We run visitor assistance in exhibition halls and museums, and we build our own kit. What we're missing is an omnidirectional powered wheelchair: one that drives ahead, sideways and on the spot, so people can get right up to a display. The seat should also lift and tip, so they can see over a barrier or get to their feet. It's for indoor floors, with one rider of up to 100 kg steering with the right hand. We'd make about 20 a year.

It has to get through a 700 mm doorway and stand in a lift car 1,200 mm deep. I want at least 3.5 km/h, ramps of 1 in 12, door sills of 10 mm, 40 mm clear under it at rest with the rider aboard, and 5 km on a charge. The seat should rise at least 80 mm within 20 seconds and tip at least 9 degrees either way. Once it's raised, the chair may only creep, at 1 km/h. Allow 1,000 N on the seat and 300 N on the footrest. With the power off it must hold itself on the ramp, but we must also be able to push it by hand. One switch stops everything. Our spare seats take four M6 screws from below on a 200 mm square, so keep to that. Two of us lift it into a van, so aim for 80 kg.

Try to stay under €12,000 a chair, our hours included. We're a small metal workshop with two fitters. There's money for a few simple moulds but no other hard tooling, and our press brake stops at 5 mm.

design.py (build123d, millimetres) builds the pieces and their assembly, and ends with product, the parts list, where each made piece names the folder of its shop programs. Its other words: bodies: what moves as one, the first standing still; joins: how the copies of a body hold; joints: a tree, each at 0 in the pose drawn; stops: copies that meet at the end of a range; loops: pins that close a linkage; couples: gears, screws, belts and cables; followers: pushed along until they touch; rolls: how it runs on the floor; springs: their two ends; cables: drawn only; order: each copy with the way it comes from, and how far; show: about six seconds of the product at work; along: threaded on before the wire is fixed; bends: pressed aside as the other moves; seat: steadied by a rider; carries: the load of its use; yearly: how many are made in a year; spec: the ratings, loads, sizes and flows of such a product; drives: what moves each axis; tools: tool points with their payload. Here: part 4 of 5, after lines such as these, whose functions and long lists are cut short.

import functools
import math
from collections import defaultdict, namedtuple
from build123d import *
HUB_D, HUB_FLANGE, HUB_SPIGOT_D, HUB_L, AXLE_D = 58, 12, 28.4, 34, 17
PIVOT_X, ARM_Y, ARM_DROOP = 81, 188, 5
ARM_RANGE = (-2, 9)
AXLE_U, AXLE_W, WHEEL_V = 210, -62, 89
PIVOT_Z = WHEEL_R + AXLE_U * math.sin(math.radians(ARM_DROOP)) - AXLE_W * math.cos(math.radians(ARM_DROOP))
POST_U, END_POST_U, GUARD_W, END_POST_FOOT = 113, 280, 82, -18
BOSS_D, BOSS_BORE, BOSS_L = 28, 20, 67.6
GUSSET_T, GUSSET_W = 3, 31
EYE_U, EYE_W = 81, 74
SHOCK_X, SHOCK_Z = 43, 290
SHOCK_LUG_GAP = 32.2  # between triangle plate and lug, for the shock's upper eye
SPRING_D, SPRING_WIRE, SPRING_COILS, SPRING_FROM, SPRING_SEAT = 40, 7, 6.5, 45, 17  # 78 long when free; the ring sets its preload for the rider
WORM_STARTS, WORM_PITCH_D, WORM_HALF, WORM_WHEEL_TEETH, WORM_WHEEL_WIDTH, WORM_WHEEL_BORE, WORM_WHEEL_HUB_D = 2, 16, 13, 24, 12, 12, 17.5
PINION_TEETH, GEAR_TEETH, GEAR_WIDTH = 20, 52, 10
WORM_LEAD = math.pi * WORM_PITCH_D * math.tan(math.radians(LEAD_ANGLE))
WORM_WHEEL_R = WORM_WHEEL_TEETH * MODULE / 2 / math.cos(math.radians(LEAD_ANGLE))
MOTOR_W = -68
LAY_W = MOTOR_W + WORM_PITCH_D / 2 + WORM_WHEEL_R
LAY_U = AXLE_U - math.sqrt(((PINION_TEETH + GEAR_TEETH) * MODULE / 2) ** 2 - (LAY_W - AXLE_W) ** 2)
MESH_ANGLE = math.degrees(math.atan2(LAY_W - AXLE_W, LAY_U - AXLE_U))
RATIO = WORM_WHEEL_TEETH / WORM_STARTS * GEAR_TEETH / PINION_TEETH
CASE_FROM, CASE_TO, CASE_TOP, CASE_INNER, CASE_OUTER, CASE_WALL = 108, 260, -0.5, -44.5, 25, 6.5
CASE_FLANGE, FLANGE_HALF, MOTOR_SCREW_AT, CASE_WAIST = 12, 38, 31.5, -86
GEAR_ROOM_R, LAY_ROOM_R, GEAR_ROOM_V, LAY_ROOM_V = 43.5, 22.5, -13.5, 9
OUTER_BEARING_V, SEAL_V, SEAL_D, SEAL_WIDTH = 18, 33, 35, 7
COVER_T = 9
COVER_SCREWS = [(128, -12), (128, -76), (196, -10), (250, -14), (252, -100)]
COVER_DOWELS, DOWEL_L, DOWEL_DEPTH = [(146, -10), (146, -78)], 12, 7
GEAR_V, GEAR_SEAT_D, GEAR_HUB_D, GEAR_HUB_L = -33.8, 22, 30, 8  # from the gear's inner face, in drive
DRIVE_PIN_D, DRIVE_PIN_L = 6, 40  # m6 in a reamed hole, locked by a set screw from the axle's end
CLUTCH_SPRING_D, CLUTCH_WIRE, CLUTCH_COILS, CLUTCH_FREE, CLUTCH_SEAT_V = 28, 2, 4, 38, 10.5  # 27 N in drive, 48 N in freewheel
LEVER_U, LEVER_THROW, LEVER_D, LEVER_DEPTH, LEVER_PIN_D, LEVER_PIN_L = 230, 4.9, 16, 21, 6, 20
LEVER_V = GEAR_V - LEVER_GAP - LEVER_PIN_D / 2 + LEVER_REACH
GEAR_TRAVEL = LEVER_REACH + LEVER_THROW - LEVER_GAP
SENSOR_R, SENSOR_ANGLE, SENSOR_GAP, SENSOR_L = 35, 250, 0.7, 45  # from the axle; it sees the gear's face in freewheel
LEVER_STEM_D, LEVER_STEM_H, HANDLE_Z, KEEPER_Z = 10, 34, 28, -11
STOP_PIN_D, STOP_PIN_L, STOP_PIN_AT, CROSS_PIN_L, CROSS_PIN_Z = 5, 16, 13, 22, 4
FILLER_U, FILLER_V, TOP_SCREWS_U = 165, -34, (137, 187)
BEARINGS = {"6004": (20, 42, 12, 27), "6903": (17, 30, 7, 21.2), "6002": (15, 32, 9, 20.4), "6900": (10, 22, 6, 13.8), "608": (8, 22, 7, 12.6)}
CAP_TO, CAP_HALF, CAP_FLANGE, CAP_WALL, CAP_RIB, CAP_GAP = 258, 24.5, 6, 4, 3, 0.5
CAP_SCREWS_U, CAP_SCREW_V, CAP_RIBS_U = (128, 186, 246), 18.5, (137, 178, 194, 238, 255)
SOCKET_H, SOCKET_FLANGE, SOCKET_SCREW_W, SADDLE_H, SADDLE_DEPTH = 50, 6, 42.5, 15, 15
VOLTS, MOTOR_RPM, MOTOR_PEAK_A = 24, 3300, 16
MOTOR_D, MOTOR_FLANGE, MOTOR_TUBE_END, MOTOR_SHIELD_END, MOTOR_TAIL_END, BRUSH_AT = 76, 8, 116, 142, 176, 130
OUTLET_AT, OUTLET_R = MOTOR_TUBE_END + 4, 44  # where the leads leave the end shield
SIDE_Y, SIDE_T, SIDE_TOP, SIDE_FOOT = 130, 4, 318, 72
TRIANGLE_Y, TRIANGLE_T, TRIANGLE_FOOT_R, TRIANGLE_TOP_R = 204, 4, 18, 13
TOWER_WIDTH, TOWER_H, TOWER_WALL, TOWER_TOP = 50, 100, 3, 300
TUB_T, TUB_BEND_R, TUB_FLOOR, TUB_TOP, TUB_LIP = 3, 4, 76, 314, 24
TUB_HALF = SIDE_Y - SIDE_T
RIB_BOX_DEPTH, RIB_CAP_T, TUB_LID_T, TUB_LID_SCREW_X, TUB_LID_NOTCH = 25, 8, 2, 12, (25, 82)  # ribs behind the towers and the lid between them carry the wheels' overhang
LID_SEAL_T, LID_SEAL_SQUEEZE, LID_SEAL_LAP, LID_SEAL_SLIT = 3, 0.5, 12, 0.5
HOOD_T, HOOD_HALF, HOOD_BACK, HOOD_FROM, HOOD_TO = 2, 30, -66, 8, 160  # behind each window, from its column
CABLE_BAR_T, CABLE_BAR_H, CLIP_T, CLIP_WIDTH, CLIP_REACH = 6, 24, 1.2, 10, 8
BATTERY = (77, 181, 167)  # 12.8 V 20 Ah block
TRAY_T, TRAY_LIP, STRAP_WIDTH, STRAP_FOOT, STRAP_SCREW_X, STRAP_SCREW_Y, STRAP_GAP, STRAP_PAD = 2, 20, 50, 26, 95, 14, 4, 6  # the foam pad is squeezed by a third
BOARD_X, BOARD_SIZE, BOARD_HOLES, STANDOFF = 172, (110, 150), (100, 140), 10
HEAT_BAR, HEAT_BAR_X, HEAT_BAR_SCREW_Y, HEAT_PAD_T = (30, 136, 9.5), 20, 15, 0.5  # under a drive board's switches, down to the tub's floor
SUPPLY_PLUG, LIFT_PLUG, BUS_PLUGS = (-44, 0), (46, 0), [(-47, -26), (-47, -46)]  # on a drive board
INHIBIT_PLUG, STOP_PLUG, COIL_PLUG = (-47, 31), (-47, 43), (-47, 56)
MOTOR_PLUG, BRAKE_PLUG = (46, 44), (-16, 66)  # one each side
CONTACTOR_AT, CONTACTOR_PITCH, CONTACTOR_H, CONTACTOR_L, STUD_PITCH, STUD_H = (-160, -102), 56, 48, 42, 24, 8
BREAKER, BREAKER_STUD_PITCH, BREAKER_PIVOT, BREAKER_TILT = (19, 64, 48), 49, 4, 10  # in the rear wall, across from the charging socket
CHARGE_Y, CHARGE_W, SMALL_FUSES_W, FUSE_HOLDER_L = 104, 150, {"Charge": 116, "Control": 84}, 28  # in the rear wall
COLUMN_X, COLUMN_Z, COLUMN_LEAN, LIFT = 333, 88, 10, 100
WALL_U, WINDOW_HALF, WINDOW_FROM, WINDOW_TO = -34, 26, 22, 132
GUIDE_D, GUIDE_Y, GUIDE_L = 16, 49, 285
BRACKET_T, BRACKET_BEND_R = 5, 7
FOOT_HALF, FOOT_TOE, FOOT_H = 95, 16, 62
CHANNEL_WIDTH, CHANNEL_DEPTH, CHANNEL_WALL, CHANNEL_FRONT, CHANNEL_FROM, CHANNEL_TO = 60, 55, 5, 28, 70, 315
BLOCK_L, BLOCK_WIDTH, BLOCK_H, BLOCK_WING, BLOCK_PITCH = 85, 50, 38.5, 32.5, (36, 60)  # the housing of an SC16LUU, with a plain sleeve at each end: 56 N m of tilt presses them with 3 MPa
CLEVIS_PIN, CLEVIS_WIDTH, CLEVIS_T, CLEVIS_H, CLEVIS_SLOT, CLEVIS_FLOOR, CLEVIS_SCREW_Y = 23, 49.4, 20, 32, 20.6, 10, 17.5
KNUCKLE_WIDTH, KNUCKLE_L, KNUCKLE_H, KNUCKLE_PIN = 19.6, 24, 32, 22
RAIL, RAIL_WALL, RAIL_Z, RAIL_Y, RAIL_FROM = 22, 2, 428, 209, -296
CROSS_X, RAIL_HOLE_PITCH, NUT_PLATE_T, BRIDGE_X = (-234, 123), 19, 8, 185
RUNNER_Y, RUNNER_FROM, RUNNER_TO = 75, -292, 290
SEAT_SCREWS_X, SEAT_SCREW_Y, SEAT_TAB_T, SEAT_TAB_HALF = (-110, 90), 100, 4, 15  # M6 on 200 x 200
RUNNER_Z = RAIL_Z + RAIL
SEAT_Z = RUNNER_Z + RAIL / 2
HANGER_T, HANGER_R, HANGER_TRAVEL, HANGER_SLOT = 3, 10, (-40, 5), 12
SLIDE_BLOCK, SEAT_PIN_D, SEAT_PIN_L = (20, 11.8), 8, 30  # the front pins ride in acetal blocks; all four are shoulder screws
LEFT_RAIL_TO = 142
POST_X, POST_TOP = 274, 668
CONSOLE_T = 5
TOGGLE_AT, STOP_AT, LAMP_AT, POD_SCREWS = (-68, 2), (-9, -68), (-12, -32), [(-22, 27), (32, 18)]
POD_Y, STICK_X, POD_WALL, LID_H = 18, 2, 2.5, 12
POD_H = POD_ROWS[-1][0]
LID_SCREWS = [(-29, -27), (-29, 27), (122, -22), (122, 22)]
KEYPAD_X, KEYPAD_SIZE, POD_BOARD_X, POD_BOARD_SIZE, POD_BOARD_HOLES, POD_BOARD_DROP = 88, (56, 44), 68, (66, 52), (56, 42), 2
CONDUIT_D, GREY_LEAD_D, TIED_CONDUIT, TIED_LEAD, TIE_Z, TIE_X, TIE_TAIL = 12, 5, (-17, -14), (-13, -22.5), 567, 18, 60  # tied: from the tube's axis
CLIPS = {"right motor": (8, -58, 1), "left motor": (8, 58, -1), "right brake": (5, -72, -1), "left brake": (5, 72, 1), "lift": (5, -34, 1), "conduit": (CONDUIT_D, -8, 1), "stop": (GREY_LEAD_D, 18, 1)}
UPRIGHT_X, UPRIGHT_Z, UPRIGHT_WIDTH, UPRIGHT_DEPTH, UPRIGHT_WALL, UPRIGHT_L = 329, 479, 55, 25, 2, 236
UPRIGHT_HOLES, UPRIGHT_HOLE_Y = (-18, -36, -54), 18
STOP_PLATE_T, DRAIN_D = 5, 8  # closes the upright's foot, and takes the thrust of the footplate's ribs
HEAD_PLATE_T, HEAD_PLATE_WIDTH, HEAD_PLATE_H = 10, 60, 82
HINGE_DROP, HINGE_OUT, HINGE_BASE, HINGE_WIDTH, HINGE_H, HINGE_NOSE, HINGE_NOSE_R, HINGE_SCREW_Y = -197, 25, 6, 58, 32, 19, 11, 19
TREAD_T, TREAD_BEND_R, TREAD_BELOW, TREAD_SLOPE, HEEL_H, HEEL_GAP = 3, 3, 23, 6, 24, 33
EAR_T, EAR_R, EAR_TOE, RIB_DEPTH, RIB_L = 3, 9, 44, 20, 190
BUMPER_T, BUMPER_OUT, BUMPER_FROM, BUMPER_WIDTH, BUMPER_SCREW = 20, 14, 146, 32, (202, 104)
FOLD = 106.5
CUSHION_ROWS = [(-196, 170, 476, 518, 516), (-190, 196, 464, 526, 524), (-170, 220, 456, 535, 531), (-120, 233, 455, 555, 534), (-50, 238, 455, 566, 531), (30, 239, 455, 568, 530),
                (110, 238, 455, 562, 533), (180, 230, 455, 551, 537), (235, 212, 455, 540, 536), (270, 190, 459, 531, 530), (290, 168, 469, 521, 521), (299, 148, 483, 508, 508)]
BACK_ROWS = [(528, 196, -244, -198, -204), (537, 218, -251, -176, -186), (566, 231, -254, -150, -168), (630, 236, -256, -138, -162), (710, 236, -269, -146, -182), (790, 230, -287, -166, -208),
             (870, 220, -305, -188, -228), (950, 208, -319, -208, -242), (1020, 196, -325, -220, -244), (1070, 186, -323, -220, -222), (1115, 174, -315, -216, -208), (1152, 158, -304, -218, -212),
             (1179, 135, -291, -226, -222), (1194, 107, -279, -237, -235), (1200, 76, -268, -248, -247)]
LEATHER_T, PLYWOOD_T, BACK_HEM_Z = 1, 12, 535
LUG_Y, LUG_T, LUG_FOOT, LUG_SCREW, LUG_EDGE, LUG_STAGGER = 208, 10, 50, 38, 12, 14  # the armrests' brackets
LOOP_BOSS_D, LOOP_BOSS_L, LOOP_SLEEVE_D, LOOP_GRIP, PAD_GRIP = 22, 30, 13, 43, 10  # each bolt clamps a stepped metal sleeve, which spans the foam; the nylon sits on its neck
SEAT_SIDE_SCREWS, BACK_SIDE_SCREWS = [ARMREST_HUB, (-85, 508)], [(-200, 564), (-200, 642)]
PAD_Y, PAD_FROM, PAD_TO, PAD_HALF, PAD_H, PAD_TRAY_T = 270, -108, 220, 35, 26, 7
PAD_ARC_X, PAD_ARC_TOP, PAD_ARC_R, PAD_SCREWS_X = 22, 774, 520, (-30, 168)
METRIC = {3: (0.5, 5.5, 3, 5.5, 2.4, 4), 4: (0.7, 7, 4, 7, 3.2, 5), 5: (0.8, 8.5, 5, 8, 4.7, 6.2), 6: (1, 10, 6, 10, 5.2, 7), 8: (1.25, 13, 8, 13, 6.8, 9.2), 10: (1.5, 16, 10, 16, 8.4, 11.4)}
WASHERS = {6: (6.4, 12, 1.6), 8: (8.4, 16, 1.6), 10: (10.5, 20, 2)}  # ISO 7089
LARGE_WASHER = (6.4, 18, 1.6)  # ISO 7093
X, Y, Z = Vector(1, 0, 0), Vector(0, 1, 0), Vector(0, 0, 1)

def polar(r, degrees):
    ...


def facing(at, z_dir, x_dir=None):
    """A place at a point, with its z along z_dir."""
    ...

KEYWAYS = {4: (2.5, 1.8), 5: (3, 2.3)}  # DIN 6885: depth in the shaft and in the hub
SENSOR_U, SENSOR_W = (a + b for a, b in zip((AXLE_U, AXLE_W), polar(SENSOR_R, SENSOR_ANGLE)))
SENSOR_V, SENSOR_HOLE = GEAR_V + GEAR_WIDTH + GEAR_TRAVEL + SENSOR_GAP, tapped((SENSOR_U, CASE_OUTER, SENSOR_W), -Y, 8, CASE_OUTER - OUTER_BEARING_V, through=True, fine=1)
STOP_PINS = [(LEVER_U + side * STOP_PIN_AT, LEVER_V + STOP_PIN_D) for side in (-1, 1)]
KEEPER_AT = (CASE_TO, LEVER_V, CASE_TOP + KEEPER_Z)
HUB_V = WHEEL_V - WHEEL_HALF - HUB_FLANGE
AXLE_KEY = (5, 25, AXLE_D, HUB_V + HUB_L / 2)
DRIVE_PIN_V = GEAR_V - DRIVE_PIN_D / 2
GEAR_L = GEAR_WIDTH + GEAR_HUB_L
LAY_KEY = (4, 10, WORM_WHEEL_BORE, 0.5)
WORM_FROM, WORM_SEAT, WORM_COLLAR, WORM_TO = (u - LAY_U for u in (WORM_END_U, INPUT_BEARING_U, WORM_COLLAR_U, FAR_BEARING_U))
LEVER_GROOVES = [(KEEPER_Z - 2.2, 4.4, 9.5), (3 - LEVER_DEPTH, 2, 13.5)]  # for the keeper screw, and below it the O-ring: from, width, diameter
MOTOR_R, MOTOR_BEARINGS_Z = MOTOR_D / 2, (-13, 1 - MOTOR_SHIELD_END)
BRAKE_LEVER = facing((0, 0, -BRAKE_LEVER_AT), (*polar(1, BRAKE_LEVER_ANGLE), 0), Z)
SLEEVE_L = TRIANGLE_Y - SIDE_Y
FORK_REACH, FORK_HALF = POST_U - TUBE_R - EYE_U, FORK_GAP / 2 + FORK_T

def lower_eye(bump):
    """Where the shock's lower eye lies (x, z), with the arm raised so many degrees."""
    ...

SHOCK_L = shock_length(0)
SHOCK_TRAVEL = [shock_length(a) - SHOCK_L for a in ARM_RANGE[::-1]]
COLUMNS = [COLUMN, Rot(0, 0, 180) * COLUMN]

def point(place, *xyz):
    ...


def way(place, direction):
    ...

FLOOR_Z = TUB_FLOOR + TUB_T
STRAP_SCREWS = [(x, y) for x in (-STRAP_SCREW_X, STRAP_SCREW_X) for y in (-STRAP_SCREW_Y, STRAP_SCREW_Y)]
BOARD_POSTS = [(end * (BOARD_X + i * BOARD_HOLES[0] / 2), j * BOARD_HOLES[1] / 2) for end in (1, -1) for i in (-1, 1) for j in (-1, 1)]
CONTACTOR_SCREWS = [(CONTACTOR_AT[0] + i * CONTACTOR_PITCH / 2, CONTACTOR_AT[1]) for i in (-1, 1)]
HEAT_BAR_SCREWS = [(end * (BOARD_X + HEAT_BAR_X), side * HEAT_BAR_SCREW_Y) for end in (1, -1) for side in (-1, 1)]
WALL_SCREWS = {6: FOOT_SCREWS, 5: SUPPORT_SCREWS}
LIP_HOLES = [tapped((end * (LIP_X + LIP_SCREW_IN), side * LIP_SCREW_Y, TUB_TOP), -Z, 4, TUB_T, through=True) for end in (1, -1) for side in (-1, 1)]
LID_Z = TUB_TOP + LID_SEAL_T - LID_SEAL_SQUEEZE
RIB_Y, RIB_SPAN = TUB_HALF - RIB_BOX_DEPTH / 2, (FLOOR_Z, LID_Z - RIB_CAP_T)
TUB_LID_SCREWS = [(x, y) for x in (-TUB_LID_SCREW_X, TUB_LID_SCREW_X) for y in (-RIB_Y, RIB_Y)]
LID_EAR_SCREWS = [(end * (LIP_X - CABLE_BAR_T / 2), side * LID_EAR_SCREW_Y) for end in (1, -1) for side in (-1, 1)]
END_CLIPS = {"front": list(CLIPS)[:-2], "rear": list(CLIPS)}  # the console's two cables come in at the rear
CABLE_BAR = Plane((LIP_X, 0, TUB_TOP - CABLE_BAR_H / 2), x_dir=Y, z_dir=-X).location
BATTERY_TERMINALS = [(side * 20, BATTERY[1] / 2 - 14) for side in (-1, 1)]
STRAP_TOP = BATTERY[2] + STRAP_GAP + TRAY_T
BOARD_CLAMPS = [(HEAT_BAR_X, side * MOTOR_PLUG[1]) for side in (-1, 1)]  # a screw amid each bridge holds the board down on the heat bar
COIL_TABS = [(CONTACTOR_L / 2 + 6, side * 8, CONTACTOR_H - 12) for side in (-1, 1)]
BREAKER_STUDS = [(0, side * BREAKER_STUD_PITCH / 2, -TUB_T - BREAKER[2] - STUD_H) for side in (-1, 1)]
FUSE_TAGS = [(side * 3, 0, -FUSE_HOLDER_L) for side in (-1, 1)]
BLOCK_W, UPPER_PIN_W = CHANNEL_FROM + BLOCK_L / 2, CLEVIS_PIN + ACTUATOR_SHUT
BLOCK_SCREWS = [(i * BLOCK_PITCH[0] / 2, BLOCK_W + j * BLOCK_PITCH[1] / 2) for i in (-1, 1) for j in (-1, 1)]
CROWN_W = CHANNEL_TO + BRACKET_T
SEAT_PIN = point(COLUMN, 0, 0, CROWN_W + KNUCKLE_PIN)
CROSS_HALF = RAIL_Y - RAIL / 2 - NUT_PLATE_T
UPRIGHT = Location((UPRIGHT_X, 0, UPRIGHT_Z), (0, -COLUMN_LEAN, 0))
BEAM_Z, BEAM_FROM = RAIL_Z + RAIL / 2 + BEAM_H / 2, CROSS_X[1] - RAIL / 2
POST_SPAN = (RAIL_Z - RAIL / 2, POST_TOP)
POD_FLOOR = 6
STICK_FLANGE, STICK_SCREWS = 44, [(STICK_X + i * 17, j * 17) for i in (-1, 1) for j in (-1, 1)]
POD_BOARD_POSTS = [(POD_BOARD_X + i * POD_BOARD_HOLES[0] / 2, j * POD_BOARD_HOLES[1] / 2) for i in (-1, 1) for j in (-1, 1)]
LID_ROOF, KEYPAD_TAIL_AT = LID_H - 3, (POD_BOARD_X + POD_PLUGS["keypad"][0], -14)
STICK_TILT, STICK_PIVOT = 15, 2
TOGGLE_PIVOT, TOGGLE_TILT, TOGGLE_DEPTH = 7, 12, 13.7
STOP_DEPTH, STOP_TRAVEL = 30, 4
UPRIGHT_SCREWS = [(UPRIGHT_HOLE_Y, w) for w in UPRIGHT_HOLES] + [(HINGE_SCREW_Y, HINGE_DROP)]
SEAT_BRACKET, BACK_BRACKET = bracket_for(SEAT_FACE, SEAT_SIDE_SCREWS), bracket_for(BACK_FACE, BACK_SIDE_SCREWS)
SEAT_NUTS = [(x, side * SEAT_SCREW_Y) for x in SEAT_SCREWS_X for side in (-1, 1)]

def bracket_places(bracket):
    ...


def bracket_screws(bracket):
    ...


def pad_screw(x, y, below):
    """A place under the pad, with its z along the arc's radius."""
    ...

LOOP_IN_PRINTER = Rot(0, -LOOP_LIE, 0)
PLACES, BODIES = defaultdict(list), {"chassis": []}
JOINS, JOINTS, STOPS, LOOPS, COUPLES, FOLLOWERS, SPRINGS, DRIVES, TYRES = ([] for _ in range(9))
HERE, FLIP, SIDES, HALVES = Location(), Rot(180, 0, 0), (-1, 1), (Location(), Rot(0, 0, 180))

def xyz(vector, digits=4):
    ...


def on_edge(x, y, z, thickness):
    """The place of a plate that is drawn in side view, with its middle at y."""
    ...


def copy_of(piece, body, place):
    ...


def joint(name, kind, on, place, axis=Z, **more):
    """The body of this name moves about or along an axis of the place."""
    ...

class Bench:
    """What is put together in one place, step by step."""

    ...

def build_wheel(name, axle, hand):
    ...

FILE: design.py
def build_gearbox(corner, arm, hand, forward):
    """The case with its gears, motor and freewheel lever; also gives the axle's place."""
    fixed, wheel, lay, worm, gear, lever = (f"{corner} {body}" for body in ("arm", "wheel", "lay shaft", "worm", "sliding gear", "freewheel lever"))
    bench, kind, outward = Bench(f"{corner} gearbox", fixed), "BA"[hand < 0], way(arm, hand * Y)

    def at(u, v, w, z_dir, x_dir=None):
        return arm * facing((u, hand * v, w), z_dir, x_dir)

    def shaft(u, w, degrees):
        along, up = polar(1, degrees)
        return at(u, 0, w, hand * Y, Vector(along, 0, up))

    lay_angle = MESH_ANGLE - 180 + 180 / PINION_TEETH
    worm_angle = -360 * WORM_WHEEL_R * math.radians((lay_angle + 90) % (360 / WORM_WHEEL_TEETH)) / WORM_LEAD
    axle, lay_at = shaft(AXLE_U, AXLE_W, MESH_ANGLE + 360 / GEAR_TEETH), shaft(LAY_U, LAY_W, lay_angle)
    motor, worm_at, lever_at = at(CASE_FROM, 0, MOTOR_W, X, Z), at(LAY_U, 0, MOTOR_W, X, Z) * Rot(0, 0, worm_angle), at(LEVER_U, LEVER_V, CASE_TOP, Z, X)
    rotor = motor * Rot(0, 0, worm_angle)

    def key(place, width, length, d, z):
        return f"Key {width}x{length}", place * facing((d / 2 - KEYWAYS[width][0], 0, z), X, Z)

    case = bench.put(f"Gear case {kind}", arm)
    bench.put(f"Dowel 4x{DOWEL_L}", *[at(u, CASE_INNER + DOWEL_DEPTH, w, -hand * Y) for u, w in COVER_DOWELS], press=case)
    stop_pins = bench.put(f"Spring pin {STOP_PIN_D}x{STOP_PIN_L}", *[at(u, v, CASE_TOP - STOP_PIN_L / 2, Z) for u, v in STOP_PINS], press=case)
    cup, _ = bench.unit([("Needle cup", fixed, worm_at * Pos(0, 0, WORM_TO)), ("Needle cage", worm, worm_at * Pos(0, 0, WORM_TO))], way(worm_at, -Z), 90)
    JOINS.append([cup, case, "press"])

    second = Bench(lay, lay)
    pinion = second.put("Lay shaft", lay_at)
    second.put(*key(lay_at, *LAY_KEY), travel=10, press=pinion)
    worm_wheel = second.put("Worm wheel", lay_at, press=pinion)
    second.bearing("6900", lay_at * Pos(0, 0, LAY_ROOM_V), pinion, fixed)
    second.bearing("6900", lay_at * Pos(0, 0, CASE_INNER - BEARINGS["6900"][2]), pinion, fixed, -Z)
    bench.take(second, -outward, 70)

    first = Bench(worm, worm)
    screw = first.put("Worm", worm_at)
    first.bearing("6002", worm_at * Pos(0, 0, WORM_SEAT), screw, fixed, -Z)
    first.put("Circlip", worm_at * Pos(0, 0, WORM_SEAT - 1), out=-Z, travel=5, snap=screw)
    bench.take(first, way(worm_at, -Z), 90, lead=WORM_LEAD, at=xyz(worm_at.position))

    third = Bench(f"{corner} axle", wheel)
    axle_name = third.put("Axle", axle)
    third.bearing("6004", axle * Pos(0, 0, OUTER_BEARING_V), axle_name, fixed, travel=70)
    spring = third.put("Clutch spring", axle * Pos(0, 0, GEAR_V + GEAR_L), out=-Z, travel=70)
    output = third.put("Output gear", axle * Pos(0, 0, GEAR_V), out=-Z, body=gear)
    drive_pin = third.put("Drive pin", axle * facing((-DRIVE_PIN_L / 2, 0, DRIVE_PIN_V), X))
    third.screw("Set screw", 5, 10, axle * Pos(0, 0, DRIVE_PIN_V - DRIVE_PIN_D / 2 - 10) * FLIP)
    third.bearing("6903", axle * Pos(0, 0, CASE_INNER - BEARINGS["6903"][2]), axle_name, fixed, -Z)
    bench.take(third, -outward, 140)

    handle = Bench(lever, lever)
    stem = handle.put(f"Freewheel shaft {kind}", lever_at)
    ring = handle.put("O-ring 13x1.5", lever_at * Pos(0, 0, LEVER_GROOVES[1][0] + LEVER_GROOVES[1][1] / 2), travel=56)
    cross_pin = handle.put(f"Spring pin {STOP_PIN_D}x{CROSS_PIN_L}", lever_at * facing((LEVER_STEM_D / 2, 0, CROSS_PIN_Z), -X), press=stem)
    handle.put("Threaded rod M6x40", lever_at * facing((40 - LEVER_STEM_D / 2, 0, HANDLE_Z), X))
    handle.put("Lock nut M6", lever_at * facing((LEVER_STEM_D / 2, 0, HANDLE_Z), X), travel=32)
    handle.put("Knob", lever_at * facing((29 - LEVER_STEM_D / 2, 0, HANDLE_Z), X))
    bench.take(handle, way(arm, Z), 50)
    bench.screw("Cap screw", 4, 25, at(*KEEPER_AT, X))

    bench.put(f"Gear cover {kind}", arm, out=-hand * Y, travel=30)  # on anaerobic flange sealant, as are the motor and the sensor; the film is left out
    bench.screw("Countersunk screw", 4, 16, *[at(u, CASE_INNER - COVER_T, w, -hand * Y) for u, w in COVER_SCREWS])
    bench.put("Freewheel sensor", at(SENSOR_U, SENSOR_V, SENSOR_W, hand * Y))
    bench.put("Sensor nut", at(SENSOR_U, CASE_OUTER, SENSOR_W, hand * Y), travel=20)
    bench.screw("Cap screw", 5, 10, *[at(u, FILLER_V, CASE_TOP, Z) for u in TOP_SCREWS_U])
    bench.put("Shaft seal", axle * Pos(0, 0, SEAL_V + SEAL_WIDTH) * FLIP, out=-Z, press=case)
    bench.put(*key(axle, *AXLE_KEY), travel=10, body=wheel, press=axle_name)
    bench.put("Sealing ring", at(FILLER_U, FILLER_V, CASE_TOP, Z), travel=12)
    bench.put("Filler plug", at(FILLER_U, FILLER_V, CASE_TOP + 1, Z), travel=12)  # after 60 g of gear grease

    parts = [("Motor stator", fixed, motor), ("Motor armature", worm, rotor), ("Brake disc", worm, rotor), ("Encoder magnet", worm, rotor)]
    parts += [(piece, fixed, motor) for piece in ("Motor flange", "Motor seal", "Motor end shield", "Brake body", "Encoder", "Motor tail cap")]
    parts += [("Motor brush", fixed, motor * facing((0, 0, 1 - BRUSH_AT), side * Y)) for side in SIDES]
    parts.append(("Brake lever", fixed, motor * BRAKE_LEVER))
    parts += [(f"Motor bearing {ring_of}", body, motor * Pos(0, 0, z)) for z in MOTOR_BEARINGS_Z for ring_of, body in (("inner ring", worm), ("outer ring", fixed))]
    stator, armature, *_ = bench.unit(parts, way(motor, -Z), 30)
    bench.screw("Cap screw", 5, 16, *[motor * Pos(i * MOTOR_SCREW_AT, j * MOTOR_SCREW_AT, -MOTOR_FLANGE) * FLIP for i in SIDES for j in SIDES])

    joint(wheel, "hinge", fixed, Pos(axle.position), Y)
    joint(lay, "hinge", fixed, Pos(lay_at.position), Y)
    joint(worm, "hinge", fixed, worm_at, forward * Z)
    joint(gear, "slide", wheel, axle, range=[0, round(GEAR_TRAVEL + 0.05, 1)])
    joint(lever, "hinge", fixed, lever_at, hand * Z, range=[0, 180], holds_by=[ring, case])
    STOPS.extend({"joint": lever, "at": end, "between": [cross_pin, pin]} for end, pin in zip((0, 180), stop_pins))
    STOPS.append({"joint": gear, "at": 0, "between": [output, drive_pin]})
    FOLLOWERS.append({"joint": gear, "between": [output, stem], "toward": -1})
    SPRINGS.append({"copy": spring, "from": [gear, xyz(point(axle, 0, 0, GEAR_V + GEAR_L))], "to": [wheel, xyz(point(axle, 0, 0, CLUTCH_SEAT_V))]})
    COUPLES.append({"follows": lay, "drive": wheel, "ratio": -GEAR_TEETH / PINION_TEETH, "between": [pinion, output]})
    COUPLES.append({"follows": worm, "drive": lay, "ratio": WORM_WHEEL_TEETH / WORM_STARTS, "between": [screw, worm_wheel]})
    # The motor gives 0.43 N m at 8 A and 0.91 at 16 A; 70 per cent of it passes the gears.
    DRIVES.append({"joint": wheel, "by": [stator, armature], "rated": 9, "peak": 19.8, "speed": round(MOTOR_RPM * 6 / RATIO), "brake": True})
    return bench, case, axle


def build_corner(chair, corner, forward, side):
    hand, name, half = forward * side, f"{corner} arm", Rot(0, 0, 90 - 90 * forward)
    arm = half * Location((PIVOT_X, hand * ARM_Y, PIVOT_Z), (0, ARM_DROOP, 0))
    pivot = Pos(forward * PIVOT_X, side * (SIDE_Y + SLEEVE_L / 2), PIVOT_Z) * facing((0, 0, 0), side * Y)

    bench = Bench(name, name)
    lower = bench.put("Lower tube", arm)
    boss = bench.put("Pivot boss", pivot, out=way(pivot.inverse() * arm, -X), weld=lower)
    post = bench.put("Arm post", arm, weld=lower)
    end_post = bench.put("End post", arm, out=X, weld=lower)
    bench.put("Guard tube", arm, weld=[post, end_post])
    bench.put("Arm gusset", arm * on_edge(0, 0, 0, GUSSET_T), out=Z, weld=[lower, post])
    bench.put("Shock fork", arm * Pos(EYE_U, 0, EYE_W), out=-X, weld=post)
    bench.put("Tube plug", arm * Pos(END_POST_U, 0, END_POST_FOOT), out=-Z, press=end_post)
    bench.put("Pivot bush", *[pivot * turn * Pos(0, 0, BOSS_L / 2) for turn in (HERE, FLIP)], press=boss)
    bench.put("Pivot sleeve", pivot, travel=80, body="chassis")
    gearbox, case, axle = build_gearbox(corner, arm, hand, forward)
    bench.take(gearbox, way(arm, -Z), 60)
    cap = bench.put("Clamp cap", arm)
    bench.reroute(way(arm, Vector(10.7, 0, 12)), way(arm, hand * 70 * Y))
    bench.screw("Cap screw", 5, 16, *[arm * Pos(u, v, CAP_GAP + CAP_FLANGE) for u in CAP_SCREWS_U for v in (-CAP_SCREW_V, CAP_SCREW_V)])
    bench.put("Saddle", arm * Pos(POST_U, 0, SOCKET_SCREW_W), out=-X, travel=30)
    bench.screw("Cap screw", 5, 16, *[arm * facing((POST_U + CAP_GAP + SOCKET_FLANGE, v, SOCKET_SCREW_W), X) for v in (-CAP_SCREW_V, CAP_SCREW_V)])
    JOINS.extend([[cap, lower, "clamp"], [case, lower, "clamp"]])
    chair.take(bench, way(half, X), 120)

    outside = side * (TRIANGLE_Y + TRIANGLE_T)
    face = facing((forward * PIVOT_X, outside, PIVOT_Z), side * Y)
    chair.screw("Hexagon bolt", 10, 100, face, grip=TRIANGLE_T + SLEEVE_L + SIDE_T, washers=("head", "nut"))  # to 15 N m, which the aluminium bears under the sleeve

    top, (eye_x, eye_z) = Vector(SHOCK_X, hand * ARM_Y, SHOCK_Z), lower_eye(0)
    shock = half * facing(top, Vector(eye_x, top.Y, eye_z) - top, Y.cross(Vector(eye_x, top.Y, eye_z) - top))
    body, rod = f"{corner} shock", f"{corner} shock rod"
    case_name, rod_name, spring = chair.unit([("Shock body", body, shock), ("Shock rod", rod, shock), ("Shock spring", body, shock)], Z, 60)
    chair.screw("Cap screw", 8, 50, facing((forward * SHOCK_X, outside, SHOCK_Z), side * Y), grip=2 * TRIANGLE_T + SHOCK_LUG_GAP)
    chair.screw("Cap screw", 8, 45, arm * facing((EYE_U, hand * FORK_HALF, EYE_W), hand * Y), grip=2 * FORK_HALF, washers=("head", "nut"), body=name)

    wheel, _ = build_wheel(f"{corner} wheel", axle, hand)
    chair.take(wheel, side * Y, 80)
    chair.put("Penny washer", axle * Pos(0, 0, HUB_V + HUB_L), body=wheel.body)
    chair.screw("Cap screw", 6, 16, axle * Pos(0, 0, HUB_V + HUB_L + 1.5), body=wheel.body)

    joint(name, "hinge", "chassis", arm, -Y, range=list(ARM_RANGE), holds_by="load")  # the ground moves it, against the shock's spring
    joint(body, "hinge", "chassis", shock, Y)
    joint(rod, "slide", body, shock, range=[round(end, 2) for end in SHOCK_TRAVEL])
    LOOPS.append({"between": [rod, name], "at": xyz(point(shock, 0, 0, SHOCK_L)), "axis": [0, 1, 0]})
    STOPS.extend({"joint": name, "at": end, "between": [rod_name, case_name]} for end in ARM_RANGE)
    SPRINGS.append({"copy": spring, "from": [body, xyz(point(shock, 0, 0, SPRING_FROM))], "to": [rod, xyz(point(shock, 0, 0, SHOCK_L - SPRING_SEAT))]})
    return arm


def build_chassis(chair):
    tub, plates = chair.put("Tub", HERE), []
    chair.put("Clinch nut M5", *[Pos(x, y, TUB_FLOOR) * FLIP for x, y in STRAP_SCREWS], travel=10, press=tub)
    for size, spots in WALL_SCREWS.items():
        chair.put(f"Clinch nut M{size}", *[column * facing((WALL_U - TUB_T, y, w), -X) for column in COLUMNS for y, w in spots], travel=10, press=tub)
    chair.put("Splash hood", *[column * Pos(0, 0, HOOD_FROM) for column in COLUMNS], out=Vector(-1, 0, 1), travel=40, weld=tub)
    for side in SIDES:
        out = -side * Z
        plate = chair.put("Side plate", on_edge(0, side * (SIDE_Y - SIDE_T / 2), 0, SIDE_T), out=out, weld=tub)
        tower = chair.put("Tower", on_edge(0, side * (SIDE_Y + SLEEVE_L / 2), TOWER_TOP - TOWER_H / 2, SLEEVE_L), out=out, weld=plate)
        lug_y = side * (TRIANGLE_Y - SHOCK_LUG_GAP - TRIANGLE_T / 2)
        chair.put("Shock lug", *[Rot(0, 0, 90 - 90 * end) * on_edge(SHOCK_X, end * lug_y, SHOCK_Z, TRIANGLE_T) for end in SIDES], out=X, weld=tower)
        chair.put("Triangle plate", on_edge(0, side * (TRIANGLE_Y + TRIANGLE_T / 2), 0, TRIANGLE_T), out=out, weld=tower)
        rib = chair.put("Tub rib", Pos(0, side * RIB_Y, 0), travel=250, weld=[plate, tub])
        chair.put("Rib cap", Pos(0, side * RIB_Y, RIB_SPAN[1]), weld=rib)
        plates.append(plate)
    chair.put("Cable bar", *[half * CABLE_BAR for half in HALVES], out=way(CABLE_BAR.inverse(), Z), weld=plates)


def build_column(chair, end, column):
    name = f"{end} lift"
    bench, base = Bench(name, "chassis"), column * Pos(0, 0, CLEVIS_PIN)
    foot = bench.put("Column foot", column)
    bench.put("Foot gusset", *[column * on_edge(0, side * (FOOT_HALF - BRACKET_T / 2 - 2), 0, BRACKET_T) for side in SIDES], out=Y, weld=foot)
    actuator, ram = Bench(f"{end} actuator", "chassis"), f"{end} actuator rod"
    actuator.put("Clevis", column)
    housing, rod, _ = actuator.unit([("Actuator housing", actuator.name, base), ("Actuator rod", ram, base), ("Actuator motor", actuator.name, base)], way(column, Z), 60)
    actuator.screw("Cap screw", 6, 60, base * facing((0, CLEVIS_WIDTH / 2, 0), Y), grip=CLEVIS_WIDTH)
    bench.take(actuator, way(column, X), 100)
    bench.screw("Cap screw", 6, 16, *[column * Pos(0, side * CLEVIS_SCREW_Y, -BRACKET_T) * FLIP for side in SIDES])
    bench.put("Clevis", column * facing((CLEVIS_PIN, 0, UPPER_PIN_W), -X, Z), out=-Z, body=name)
    bench.put("Dowel 6x45", column * facing((0, -22.5, UPPER_PIN_W), Y), body=name)

    carriage = Bench(f"{end} carriage", name)
    crown = carriage.put("Carriage crown", column, weld=carriage.put("Carriage", column))
    for side in SIDES:
        knuckle = carriage.put("Knuckle", column * Pos(0, side * RUNNER_Y, CROWN_W), weld=crown)
        carriage.put("Seat bush", *[column * facing((0, side * RUNNER_Y + face * KNUCKLE_WIDTH / 2, CROWN_W + KNUCKLE_PIN), face * Y) for face in SIDES], travel=20, press=knuckle)
    carriage.put("Slide bush block", *[column * facing((0, side * CHANNEL_WIDTH / 2, BLOCK_W), side * Y, -side * X) for side in SIDES])
    carriage.screw("Cap screw", 4, 40, *[column * facing((u, side * (CHANNEL_WIDTH / 2 + BLOCK_WING), w), side * Y) for side in SIDES for u, w in BLOCK_SCREWS])
    carriage.put("Guide shaft", *[column * Pos(0, side * GUIDE_Y, 0) for side in SIDES], out=-Z, travel=GUIDE_L - CHANNEL_FROM + 5, body="chassis")
    bench.take(carriage, way(column, X), 100)
    bench.screw("Button screw", 6, 16, *[column * facing((CHANNEL_FRONT, side * CLEVIS_SCREW_Y, UPPER_PIN_W), X) for side in SIDES], body=name)
    # The blocks set the shafts' spacing: the lower screws are tightened with the carriage down, the upper ones with it up.
    bench.screw("Cap screw", 6, 16, *[column * Pos(0, side * GUIDE_Y, -BRACKET_T) * FLIP for side in SIDES])
    bench.put("Shaft support", column, out=-X)
    bench.put("Cap screw M6x16", *[column * Pos(0, side * GUIDE_Y, GUIDE_L + BRACKET_T) for side in SIDES], travel=50)
    chair.take(bench, way(column, X), 80)
    for size, length in ((6, 16), (5, 12)):
        chair.screw("Cap screw", size, length, *[column * facing((WALL_U + BRACKET_T, y, w), X) for y, w in WALL_SCREWS[size]])
    joint(name, "slide", "chassis", column, range=[0, LIFT])
    joint(actuator.name, "hinge", "chassis", base, Y)
    joint(ram, "slide", actuator.name, base, range=[0, LIFT])
    LOOPS.append({"between": [ram, name], "at": xyz(point(column, 0, 0, UPPER_PIN_W)), "axis": [0, 1, 0]})
    DRIVES.append({"joint": name, "by": [housing, rod], "rated": 2000, "peak": 2000, "speed": 4.5, "brake": True})  # its screw locks itself; it has no brake of its own


CHARGE_AT = COLUMNS[1] * facing((WALL_U, CHARGE_Y, CHARGE_W), X)
SMALL_FUSES = {name: COLUMNS[1] * facing((WALL_U, CHARGE_Y, w), X) for name, w in SMALL_FUSES_W.items()}
BREAKER_AT = COLUMNS[1] * facing((WALL_U, -CHARGE_Y, CHARGE_W), X)
BOARDS = [half * Pos(BOARD_X, 0, FLOOR_Z + STANDOFF) for half in HALVES]


def clip_place(half, name):
    _, y, side = CLIPS[name]
    return half * CABLE_BAR * Pos(y, 0, CABLE_BAR_T) * Rot(0, 0, 90 - 90 * side)


def build_supply(chair):
    def under(points):
        return [Pos(x, y, TUB_FLOOR) * FLIP for x, y in points]

    chair.put("Charge socket", CHARGE_AT, travel=20)
    chair.put("Socket nut", CHARGE_AT * Pos(0, 0, -TUB_T) * FLIP)
    chair.reroute(way(CHARGE_AT, -110 * Z), 300 * Z)
    for name, place in SMALL_FUSES.items():
        chair.put(f"{name} fuse", place, travel=FUSE_HOLDER_L + 5)
        chair.put("Fuse nut", place * Pos(0, 0, -TUB_T) * FLIP)
        chair.reroute(way(place, -110 * Z), 300 * Z)
    pivot = BREAKER_AT * Pos(0, 0, BREAKER_PIVOT)
    case, lever = chair.unit([("Breaker case", "chassis", BREAKER_AT), ("Breaker lever", "breaker", pivot * Rot(-BREAKER_TILT, 0, 0))], Z, 0)
    chair.reroute(way(BREAKER_AT, -110 * Z), 300 * Z)
    chair.put("Fuse nut", BREAKER_AT, travel=30)  # on the toothed washer that comes with the breaker
    joint("breaker", "hinge", "chassis", pivot, X, range=[0, 2 * BREAKER_TILT], holds_by=[lever, case])
    bars = chair.put("Heat bar", *[board * Pos(HEAT_BAR_X, 0, -STANDOFF) for board in BOARDS])  # on thermal grease, in a bare patch of the floor
    chair.screw("Button screw", 4, 12, *under(HEAT_BAR_SCREWS))
    for board, bar in zip(BOARDS, bars):
        chair.put("Heat pad", board * Pos(HEAT_BAR_X, 0, -HEAT_PAD_T), glue=bar)
    chair.put("Standoff", *[Pos(x, y, FLOOR_Z) for x, y in BOARD_POSTS])
    chair.screw("Button screw", 3, 8, *under(BOARD_POSTS))
    chair.put("Drive board", *BOARDS)
    chair.screw("Button screw", 3, 6, *[Pos(x, y, FLOOR_Z + STANDOFF + 1.6) for x, y in BOARD_POSTS])
    chair.screw("Button screw", 3, 8, *[board * Pos(x, y, 1.6) for board in BOARDS for x, y in BOARD_CLAMPS])
    chair.put("Contactor", Pos(*CONTACTOR_AT, FLOOR_Z))
    chair.screw("Button screw", 4, 12, *under(CONTACTOR_SCREWS), grip=TUB_T + 3)
    chair.put("Battery tray", Pos(0, 0, FLOOR_Z))
    chair.put("Battery", *[Pos(side * (BATTERY[0] + 0.4) / 2, 0, FLOOR_Z + TRAY_T) for side in SIDES], travel=250)
    strap = Bench("battery strap", "chassis")
    strap.put("Strap pad", Pos(0, 0, FLOOR_Z + STRAP_TOP - STRAP_PAD), out=-Z, glue=strap.put("Battery strap", Pos(0, 0, FLOOR_Z + TRAY_T)))
    chair.take(strap, Z, 250)
    chair.screw("Cap screw", 5, 12, *[Pos(x, y, FLOOR_Z + 2 * TRAY_T) for x, y in STRAP_SCREWS])
    for half, names in zip(HALVES, END_CLIPS.values()):
        for name in names:
            d, place = CLIPS[name][0], clip_place(half, name)
            chair.put(f"Cable clip {d}", place, travel=20)
            chair.screw("Button screw", 4, 8, place * Pos(d / 2 + CLIP_REACH, 0, 2 * CLIP_T))
    top = Bench("tub lid", "chassis")
    lid = top.put("Tub lid", Pos(0, 0, LID_Z))
    for half, end in zip(HALVES, END_CLIPS):
        top.put(f"{end.title()} cable seal", half * Pos(0, 0, LID_Z - LID_SEAL_T), out=-Z, glue=lid)
    chair.take(top, Z, 60)
    chair.screw("Button screw", 5, 10, *[Pos(x, y, LID_Z + TUB_LID_T) for x, y in TUB_LID_SCREWS])
    chair.screw("Button screw", 3, 10, *[Pos(x, y, LID_Z + TUB_LID_T) for x, y in LID_EAR_SCREWS])
    chair.screw("Button screw", 4, 8, *[Pos(hole.at) for hole in LIP_HOLES])


CONSOLE_AT = Pos(POST_X, -RAIL_Y, POST_TOP)
POD_AT = CONSOLE_AT * Pos(0, POD_Y, CONSOLE_T)
LID_AT = POD_AT * Pos(0, 0, POD_H)
POD_BOARD_AT = LID_AT * Pos(POD_BOARD_X, 0, POD_BOARD_DROP) * FLIP
TIES = [Pos(POST_X, -RAIL_Y, TIE_Z), facing((TIE_X, -RAIL_Y, RAIL_Z), -X, Z)]


RAILS = {side: facing((0, side * RAIL_Y, RAIL_Z), X, Y) for side in SIDES}


def sleeve_rail(bench, side):
    bench.put("Rail sleeve", *[facing((x, side * (RAIL_Y + RAIL / 2 - RAIL_WALL), RAIL_Z), -side * Y) for x in CROSS_X], travel=RAIL)


def build_console():
    """The right rail with the joystick post and all that it carries."""
    bench, stick_at = Bench("console", "seat"), LID_AT * Pos(STICK_X, 0, 0)
    rail = bench.put("Right rail", RAILS[-1])
    post = bench.put("Joystick post", Pos(POST_X, -RAIL_Y, 0), out=X, weld=rail)
    bench.put("Console plate", CONSOLE_AT, weld=post)
    bench.plug("Square plug", rail, RAILS[-1], (RAIL_FROM, -1))
    bench.plug("Square plug", post, Pos(POST_X, -RAIL_Y, 0), (POST_SPAN[0], -1))
    sleeve_rail(bench, -1)
    toggle_at, stop_at = CONSOLE_AT * Pos(*TOGGLE_AT), CONSOLE_AT * Pos(*STOP_AT, CONSOLE_T)
    stop_case, button = bench.unit([("Stop button case", "seat", stop_at), ("Stop button", "stop switch", stop_at)], Z, 40)
    bench.put("Socket nut", CONSOLE_AT * Pos(*STOP_AT) * FLIP, travel=35)  # on the toothed washer that comes with the button and keeps it from turning
    joint("stop switch", "slide", "seat", stop_at, range=[0, STOP_TRAVEL], holds_by=[button, stop_case])
    case, lever = bench.unit([("Lift switch case", "seat", toggle_at), ("Lift switch lever", "lift switch", toggle_at)], -Z, 30)
    bench.put("Toggle nut", toggle_at * Pos(0, 0, CONSOLE_T), travel=25)  # on a toothed washer too
    joint("lift switch", "hinge", "seat", toggle_at * Pos(0, 0, TOGGLE_PIVOT), Y, range=[-TOGGLE_TILT, TOGGLE_TILT], holds_by=[lever, case])
    bench.put("Lamp", CONSOLE_AT * Pos(*LAMP_AT, CONSOLE_T), travel=20)
    bench.put("Lamp nut", CONSOLE_AT * Pos(*LAMP_AT) * FLIP, travel=20)
    for tube_name, place in zip((post, rail), TIES):
        bench.steps.append({"put": [tie := copy_of("Cable tie", "seat", place)], "in_place": "tied"})
        JOINS.append([tie, tube_name, "tie"])
    bench.put("Pod shell", POD_AT)
    bench.screw("Button screw", 4, 16, *[CONSOLE_AT * Pos(*spot) * FLIP for spot in POD_SCREWS], grip=CONSOLE_T + POD_FLOOR)

    top = Bench("pod lid", "seat")
    lid = top.put("Pod lid", LID_AT)
    base, stick, _ = top.unit([("Stick base", "seat", stick_at), ("Stick", "joystick", stick_at), ("Stick boot", "seat", stick_at)], -Z, 80)
    top.put("Tapping screw 2.9x9.5", *[LID_AT * Pos(x, y, LID_ROOF - 8) * FLIP for x, y in STICK_SCREWS], travel=12)
    top.put("Pod board", POD_BOARD_AT)
    top.put("Tapping screw 2.9x9.5", *[LID_AT * Pos(x, y, POD_BOARD_DROP - 1.6) * FLIP for x, y in POD_BOARD_POSTS], travel=12)
    top.put("Keypad", LID_AT * Pos(KEYPAD_X, 0, LID_H), glue=lid)
    bench.take(top, Z, 60)
    bench.put("Tapping screw 2.9x9.5", *[LID_AT * Pos(x, y, 3) for x, y in LID_SCREWS], travel=20)
    tilt = [-STICK_TILT, STICK_TILT]
    joint("joystick", "ball", "seat", stick_at * Pos(0, 0, STICK_PIVOT), range={"tilt": tilt, "lean": tilt, "turn": [-20, 20]}, holds_by=[stick, base])
    return bench


def build_pad(part, bracket, hem_z, top_z, nuts=()):
    """The seat or the back: brackets screwed to the board, the foam glued on, the cover drawn over both."""
    bench, behind = Bench(f"{part.lower()} pad", "seat"), bracket.face * Pos(0, 0, -PLYWOOD_T)
    board = bench.put(f"{part} board", behind)
    bench.put("Tee nut", *[bracket.face * Pos(x, y) for x, y in nuts], *[behind * Pos(x, y) * FLIP for x, y in bracket_screws(bracket)], travel=15, press=board)
    bench.put(f"{part} bracket", *bracket_places(bracket))
    bench.screw("Button screw", 6, 20, *[bracket.face * Pos(x, y, LUG_T) for x, y in bracket_screws(bracket)])
    foam = bench.put(f"{part} foam", HERE, out=way(bracket.face, Z), travel=120, glue=board)
    bench.put(f"{part} cover", Pos(0, 0, hem_z), travel=top_z - hem_z + 10, glue=foam)  # an upholsterer sews it from panels and staples its hem
    return bench

def build_seat(chair):
    bench = Bench("seat", "seat")
    runners_at, bridge_at, beam_at = [facing((0, side * RUNNER_Y, RUNNER_Z), X, Y) for side in SIDES], facing((BRIDGE_X, 0, RAIL_Z), Y, -X), facing((0, 0, BEAM_Z), X, Y)
    crosses = bench.put("Cross tube", *[facing((x, 0, RAIL_Z), Y, -X) for x in CROSS_X])
    runners = bench.put("Runner", *runners_at, out=Y, weld=crosses)
    bridge = bench.put("Bridge tube", bridge_at, out=-Y, weld=runners)
    beam = bench.put("Footrest beam", beam_at, out=Y, weld=[crosses[1], bridge])
    bench.put("Head plate", UPRIGHT * facing((-HEAD_PLATE_T, 0, 0), X, Y), weld=beam)
    for x, cross in zip(CROSS_X, crosses):
        bench.put("Nut plate", *[facing((x, side * CROSS_HALF, RAIL_Z), side * Y) for side in SIDES], weld=cross)
    for side, runner in zip(SIDES, runners):
        for end, piece in ((-1, "Rear hanger"), (1, "Front hanger")):
            bench.put(piece, *[on_edge(end * SEAT_PIN.X, side * RUNNER_Y + face * (RAIL + HANGER_T) / 2, SEAT_PIN.Z, HANGER_T) for face in SIDES], out=-Y, weld=runner)
        bench.put("Seat tab", *[Pos(x, side * SEAT_SCREW_Y, SEAT_Z - SEAT_TAB_T) * Rot(0, 0, 90 * side) for x in SEAT_SCREWS_X], out=X, weld=runner)
    for runner, place in zip(runners, runners_at):
        bench.plug("Square plug", runner, place, (RUNNER_FROM, -1), (RUNNER_TO, 1))
    bench.plug("Square plug", bridge, bridge_at, *[(side * (RUNNER_Y + RAIL / 2), side) for side in SIDES])
    bench.plug("Beam plug", beam, beam_at, (BEAM_FROM, -1))

    top = Bench("office seat", "seat")
    top.take(build_pad("Seat", SEAT_BRACKET, SEAT_Z, max(row[3] for row in CUSHION_ROWS), SEAT_NUTS), Z, 100)
    top.take(build_pad("Back", BACK_BRACKET, BACK_HEM_Z, BACK_ROWS[-1][0]), Z, 100)
    for side, piece in zip(SIDES, ("Right armrest", "Left armrest")):
        arm = Bench(piece, "seat")
        arm.put(piece, LOOP_IN_PRINTER.inverse())
        arm.put("Pad tray", Pos(0, side * PAD_Y, 0))
        arm.put("Arm pad", Pos(0, side * PAD_Y, 0))
        arm.screw("Cap screw", 5, 25, *[facing(at, -out) for at, out in (pad_screw(x, side * PAD_Y, PAD_GRIP) for x in PAD_SCREWS_X)])
        bosses = [facing((x, side * LUG_Y, z), side * Y) for x, z in SEAT_SIDE_SCREWS + BACK_SIDE_SCREWS]
        arm.put("Armrest sleeve", *bosses, out=-Z)
        top.take(arm, side * Y, 60)
        top.screw("Cap screw", 8, 55, *[boss * Pos(0, 0, LOOP_GRIP) for boss in bosses], washers=("head",))
    bench.take(top, Z, 60)
    bench.screw("Cap screw", 6, 16, *[Pos(x, y, SEAT_Z - SEAT_TAB_T) * FLIP for x, y in SEAT_NUTS])
    chair.take(bench, Z, 60)
    joint("seat", "hinge", "rear lift", Pos(-SEAT_PIN.X, 0, SEAT_PIN.Z), -Y, range=[-11, 11])
    for end, body in ((-1, "seat"), (1, "front lift")):
        for side in SIDES:
            face = facing((end * SEAT_PIN.X, side * (RUNNER_Y + RAIL / 2 + HANGER_T), SEAT_PIN.Z), side * Y)
            for turn in (HERE, FLIP) if end > 0 else ():
                slide, at = f"slide block {len(PLACES['Slide block']) + 1}", face * Pos(0, 0, -HANGER_T - RAIL / 2) * turn * Pos(0, 0, RAIL / 2)
                chair.put("Slide block", at, travel=10, body=slide)
                joint(slide, "slide", "seat", Pos(at.position), X, range=list(HANGER_TRAVEL))
                LOOPS.append({"between": [slide, body], "at": xyz(point(at, 0, 0, HANGER_T / 2)), "axis": [0, 1, 0]})
            chair.put("Washer M8", face, travel=20, body=body)
            chair.shoulder_screw(SEAT_PIN_D, SEAT_PIN_L, face * Pos(0, 0, WASHERS[8][2]), ("Large washer M6", LARGE_WASHER[2]), ("Lock nut M6", METRIC[6][5]), body=body)
    left = Bench("left rail", "seat")
    left.plug("Square plug", left.put("Left rail", RAILS[1]), RAILS[1], (RAIL_FROM, -1), (LEFT_RAIL_TO, 1))
    sleeve_rail(left, 1)
    chair.take(left, Y, 60)
    chair.take(build_console(), -Y, 120)
    chair.screw("Hexagon bolt", 6, 30, *[facing((x, side * (RAIL_Y + RAIL / 2), RAIL_Z), side * Y) for side in SIDES for x in CROSS_X], body="seat")


def build_footrest(chair):
    bench, block = Bench("footrest", "seat"), UPRIGHT * Pos(UPRIGHT_DEPTH, 0, HINGE_DROP)
    pin = Pos(point(block, HINGE_OUT, 0, 0)) * Rot(0, -TREAD_SLOPE, 0)
    underside, ear_y = pin * Pos(0, 0, -TREAD_BELOW - TREAD_T), (HINGE_NOSE + EAR_T) / 2 + WASHERS[6][2]
    upright = bench.put("Upright", UPRIGHT)
    stop = bench.put("Stop plate", UPRIGHT * Pos(UPRIGHT_DEPTH / 2, 0, -UPRIGHT_L - STOP_PLATE_T), out=-Z, weld=upright)
    bench.put("Upright sleeve", *[UPRIGHT * facing((0, side * y, w), X) for y, w in (UPRIGHT_SCREWS[0], UPRIGHT_SCREWS[-1]) for side in SIDES], out=-Z, travel=UPRIGHT_DEPTH)
    hinge = bench.put("Hinge block", block, out=X)
    bench.screw("Cap screw", 6, 40, *[block * facing((HINGE_BASE, side * HINGE_SCREW_Y, 0), X) for side in SIDES], grip=HINGE_BASE + UPRIGHT_DEPTH, washers=("nut",))
    flap = Bench("footplate", "footplate")
    plate = flap.put("Footplate", underside)
    flap.put("Hinge ear", *[pin * on_edge(0, side * ear_y, 0, EAR_T) for side in SIDES], out=Y, weld=plate)
    ribs = flap.put("Footplate rib", *[pin * on_edge(0, side * ear_y, 0, EAR_T) for side in SIDES], out=-Y, weld=plate)
    flap.put("Bumper", underside, out=-Z)
    flap.screw("Button screw", 6, 30, *[underside * Pos(BUMPER_SCREW[0], side * BUMPER_SCREW[1], TREAD_T) for side in SIDES], grip=TREAD_T + BUMPER_T)
    washers = flap.put("Nylon washer M6", *[pin * facing((0, side * HINGE_NOSE / 2, 0), side * Y) for side in SIDES], out=X, travel=30)
    bench.take(flap, way(pin, X), 60)
    # The screw's plain shank lies under both ears; it is drawn up until the nylon washers drag with 3 N m.
    bench.screw("Cap screw", 6, 55, pin * facing((0, ear_y + EAR_T / 2, 0), Y), grip=2 * ear_y + EAR_T, washers=("head", "nut"), body="footplate")
    chair.take(bench, way(UPRIGHT, X), 60)
    chair.screw("Cap screw", 6, 35, *[UPRIGHT * facing((UPRIGHT_DEPTH, side * UPRIGHT_HOLE_Y, UPRIGHT_HOLES[0]), X) for side in SIDES], washers=("head",), body="seat")
    joint("footplate", "hinge", "seat", pin, -Y, range=[0, FOLD], holds_by=[washers[0], hinge])
    STOPS.extend([{"joint": "footplate", "at": 0, "between": [ribs[0], stop]}, {"joint": "footplate", "at": FOLD, "between": [plate, "Cap screw M6x35-1"]}])


CHAIR = Bench("chair", "chassis")
build_chassis(CHAIR)
CORNERS = {f"{end} {flank}": (forward, side) for end, forward in (("front", 1), ("rear", -1)) for flank, side in (("right", -1), ("left", 1))}
ARMS = {corner: build_corner(CHAIR, corner, *signs) for corner, signs in CORNERS.items()}
for lift_end, lift_column in zip(("front", "rear"), COLUMNS):
    build_column(CHAIR, lift_end, lift_column)
build_supply(CHAIR)
build_seat(CHAIR)
build_footrest(CHAIR)


# ================================================================ Cables
CABLES = []
COIL_RETURN, COIL_FEED = (Vector(*CONTACTOR_AT, FLOOR_Z) + Vector(tab) for tab in COIL_TABS)
RUBBER, RED, GREY = "black rubber", "red plastic", "grey plastic"


def on(body, place, *points):
    return [(body, point(place, *p)) for p in points]


def fixed(*points):
    return on("chassis", HERE, *points)


def clipped(half, name):
    """Straight down through the lid's seal and a clip on the cable bar."""
    clip = point(clip_place(half, name), 0, 0, CLIPS[name][0] / 2 + CLIP_T)
    return [("chassis", Vector(clip.X, clip.Y, z), -Z) for z in (LID_Z, clip.Z)]


def headings(route, start, end):
    steps = [(b[1] - a[1]).normalized() for a, b in zip(route, route[1:])]
    return [Vector(start), *[given[0] if given else a + b for (_, _, *given), a, b in zip(route[1:], steps, steps[1:])], Vector(end)]


def cable(d, finish, start, route, end):
    """It leaves its first point along start, and reaches its last along end."""
    CABLES.append({"d": d, "finish": finish, "through": [[body, xyz(at, 1), xyz(heading.normalized(), 3)] for (body, at, *_), heading in zip(route, headings(route, start, end))]})


def plug(board, x, y, lead=40):
    """The last of a route, straight down into a plug."""
    return on("chassis", board, (x, y, lead), (x, y, 2))


def wire_corner(corner, forward, side):
    """Power, and beside it brake, encoder and freewheel sensor, from the end shield under the pivot, up the side plate and over its edge."""
    arm, hand, board, half = ARMS[corner], forward * side, BOARDS[forward < 0], Rot(0, 0, 90 - 90 * forward)
    outlet_u, outlet_w = CASE_FROM - OUTLET_AT, MOTOR_W + OUTLET_R
    for kind, v, y, top, (plug_x, plug_y) in (("motor", 4, 145, 374, MOTOR_PLUG), ("brake", -5, 137, 362, BRAKE_PLUG)):
        name = f"{'left' if hand > 0 else 'right'} {kind}"
        route = on(f"{corner} arm", arm, (outlet_u, hand * v, outlet_w), (18, hand * (v - 2), outlet_w), (56, hand * (v - 26), outlet_w + 8))
        route += on("chassis", half, (208, hand * y, 232), (230, hand * y, 305), (226, hand * 103, top)) + clipped(half, name) + plug(board, plug_x, hand * plug_y, 70)
        cable(CLIPS[name][0], RUBBER, way(arm, X), route, -Z)
    # The freewheel sensor's lead goes under the case and along the motor to the end shield, where it joins the brake's cable.
    route = [(SENSOR_U, SENSOR_V + SENSOR_L, SENSOR_W), (SENSOR_U - 11, 41, SENSOR_W), (160, 30, -96), (141, -8, -91), (133, -46, -92), (112, -53, -84), (84, -42, -56), (48, -24, -34), (18, -13, -28), (outlet_u, -9, outlet_w - 4)]
    cable(3, RUBBER, way(arm, hand * Y), on(f"{corner} arm", arm, *[(u, hand * v, w) for u, v, w in route]), way(arm, -X))


def wire_lift(end, column, half, board):
    """From the actuator's gearbox round the guide shaft, up beside the column and over the tub's lip."""
    route = on(f"{end} actuator", column, (16, -15, 50)) + on("chassis", column, (34, -50, 36), (34, -92, 42), (37, -108, 90), (36, -106, 150), (26, -104, 220), (18, -103, 280), (-8, -100, 308), (-46, -66, 300))
    cable(CLIPS["lift"][0], RUBBER, way(column, Vector(1, -1, 0)), route + clipped(half, "lift") + plug(board, *LIFT_PLUG, 70), -Z)


def wire_supply():
    post_z, post_y = FLOOR_Z + TRAY_T + BATTERY[2] + 4, BATTERY_TERMINALS[0][1]
    plus, link_from, link_to, minus = [(end * (BATTERY[0] + 0.4) / 2 + x, post_y, post_z) for end in SIDES for x, _ in BATTERY_TERMINALS]
    breaker_out, breaker_in = (point(BREAKER_AT, *stud) for stud in BREAKER_STUDS)
    live, switched = [(CONTACTOR_AT[0] + end * STUD_PITCH / 2, CONTACTOR_AT[1], FLOOR_Z + CONTACTOR_H + STUD_H) for end in SIDES]
    front, rear = BOARDS
    pole, lane = SUPPLY_PLUG[1] + 3.6, (BATTERY[1] / 2 + TUB_HALF - RIB_BOX_DEPTH) / 2  # the lane runs between the batteries and a rib
    cable(6, RED, Z, fixed(link_from, (0, post_y, post_z + 19), link_to), -Z)
    inward = way(CHARGE_AT, -Z)
    cable(6, RED, Z, fixed(plus, (-92, 86, 282), (-156, 102, 258), breaker_in), -inward)
    cable(6, RED, inward, fixed(breaker_out, (-180, 76, 204), (-180, 0, 210), (-176, -84, 190), live), -Z)
    cable(6, RED, Z, fixed(switched, (-140, -56, 182)) + plug(rear, SUPPLY_PLUG[0], pole), -Z)
    cable(6, RED, Z, fixed(switched, (-112, -100, 172), (-40, -lane, 160), (0, -lane, 160), (40, -lane, 160), (98, -96, 166), (124, -50, 178)) + plug(front, SUPPLY_PLUG[0], pole), -Z)
    cable(6, RUBBER, Z, fixed(minus, (88, 56, 282), (122, 14, 220)) + plug(front, SUPPLY_PLUG[0], -pole), -Z)
    cable(6, RUBBER, Z, fixed(minus, (30, 54, 286), (-60, 40, 286), (-120, 14, 240)) + plug(rear, SUPPLY_PLUG[0], -pole), -Z)
    cable(2, RUBBER, X, fixed(COIL_RETURN, (-108, -104, 124), (-112, -72, 146)) + plug(rear, *COIL_PLUG, 30), -Z)
    cable(2, RED, X, fixed(COIL_FEED, (-116, -88, 124), (-119, -70, 136)) + plug(rear, COIL_PLUG[0], COIL_PLUG[1] + 2.5, 26), -Z)
    pins = [point(CHARGE_AT, *polar(3.5, 120 * k), -12) for k in range(3)]
    (charge_in, charge_out), (control_in, control_out) = ([point(place, *tag) for tag in FUSE_TAGS] for place in SMALL_FUSES.values())
    cable(2.5, RED, inward, fixed(charge_in, (-200, -110, 182), live), -Z)
    cable(2.5, RED, inward, fixed(charge_out, (-232, -104, 206), pins[0]), -inward)
    cable(2.5, RED, inward, fixed(control_in, (-196, -108, 164), live), -Z)
    cable(2, RED, inward, fixed(control_out, (-226, -90, 160), (-150, -60, 152)) + plug(rear, COIL_PLUG[0], COIL_PLUG[1] - 2.5), -Z)
    cable(2.5, RUBBER, inward, fixed(pins[1], (-150, -90, 262), (-60, -10, 280), (20, 38, 280), (54, 70, 276), minus), -Z)
    cable(2.5, GREY, inward, fixed(pins[2], (-180, -76, 214)) + plug(rear, *INHIBIT_PLUG), -Z)
    cable(5, GREY, Z, plug(rear, *BUS_PLUGS[1])[::-1] + fixed((-104, 92, 160), (-40, lane, 150), (0, lane, 150), (40, lane, 150), (98, 94, 160), (116, 20, 166)) + plug(front, *BUS_PLUGS[0]), -Z)
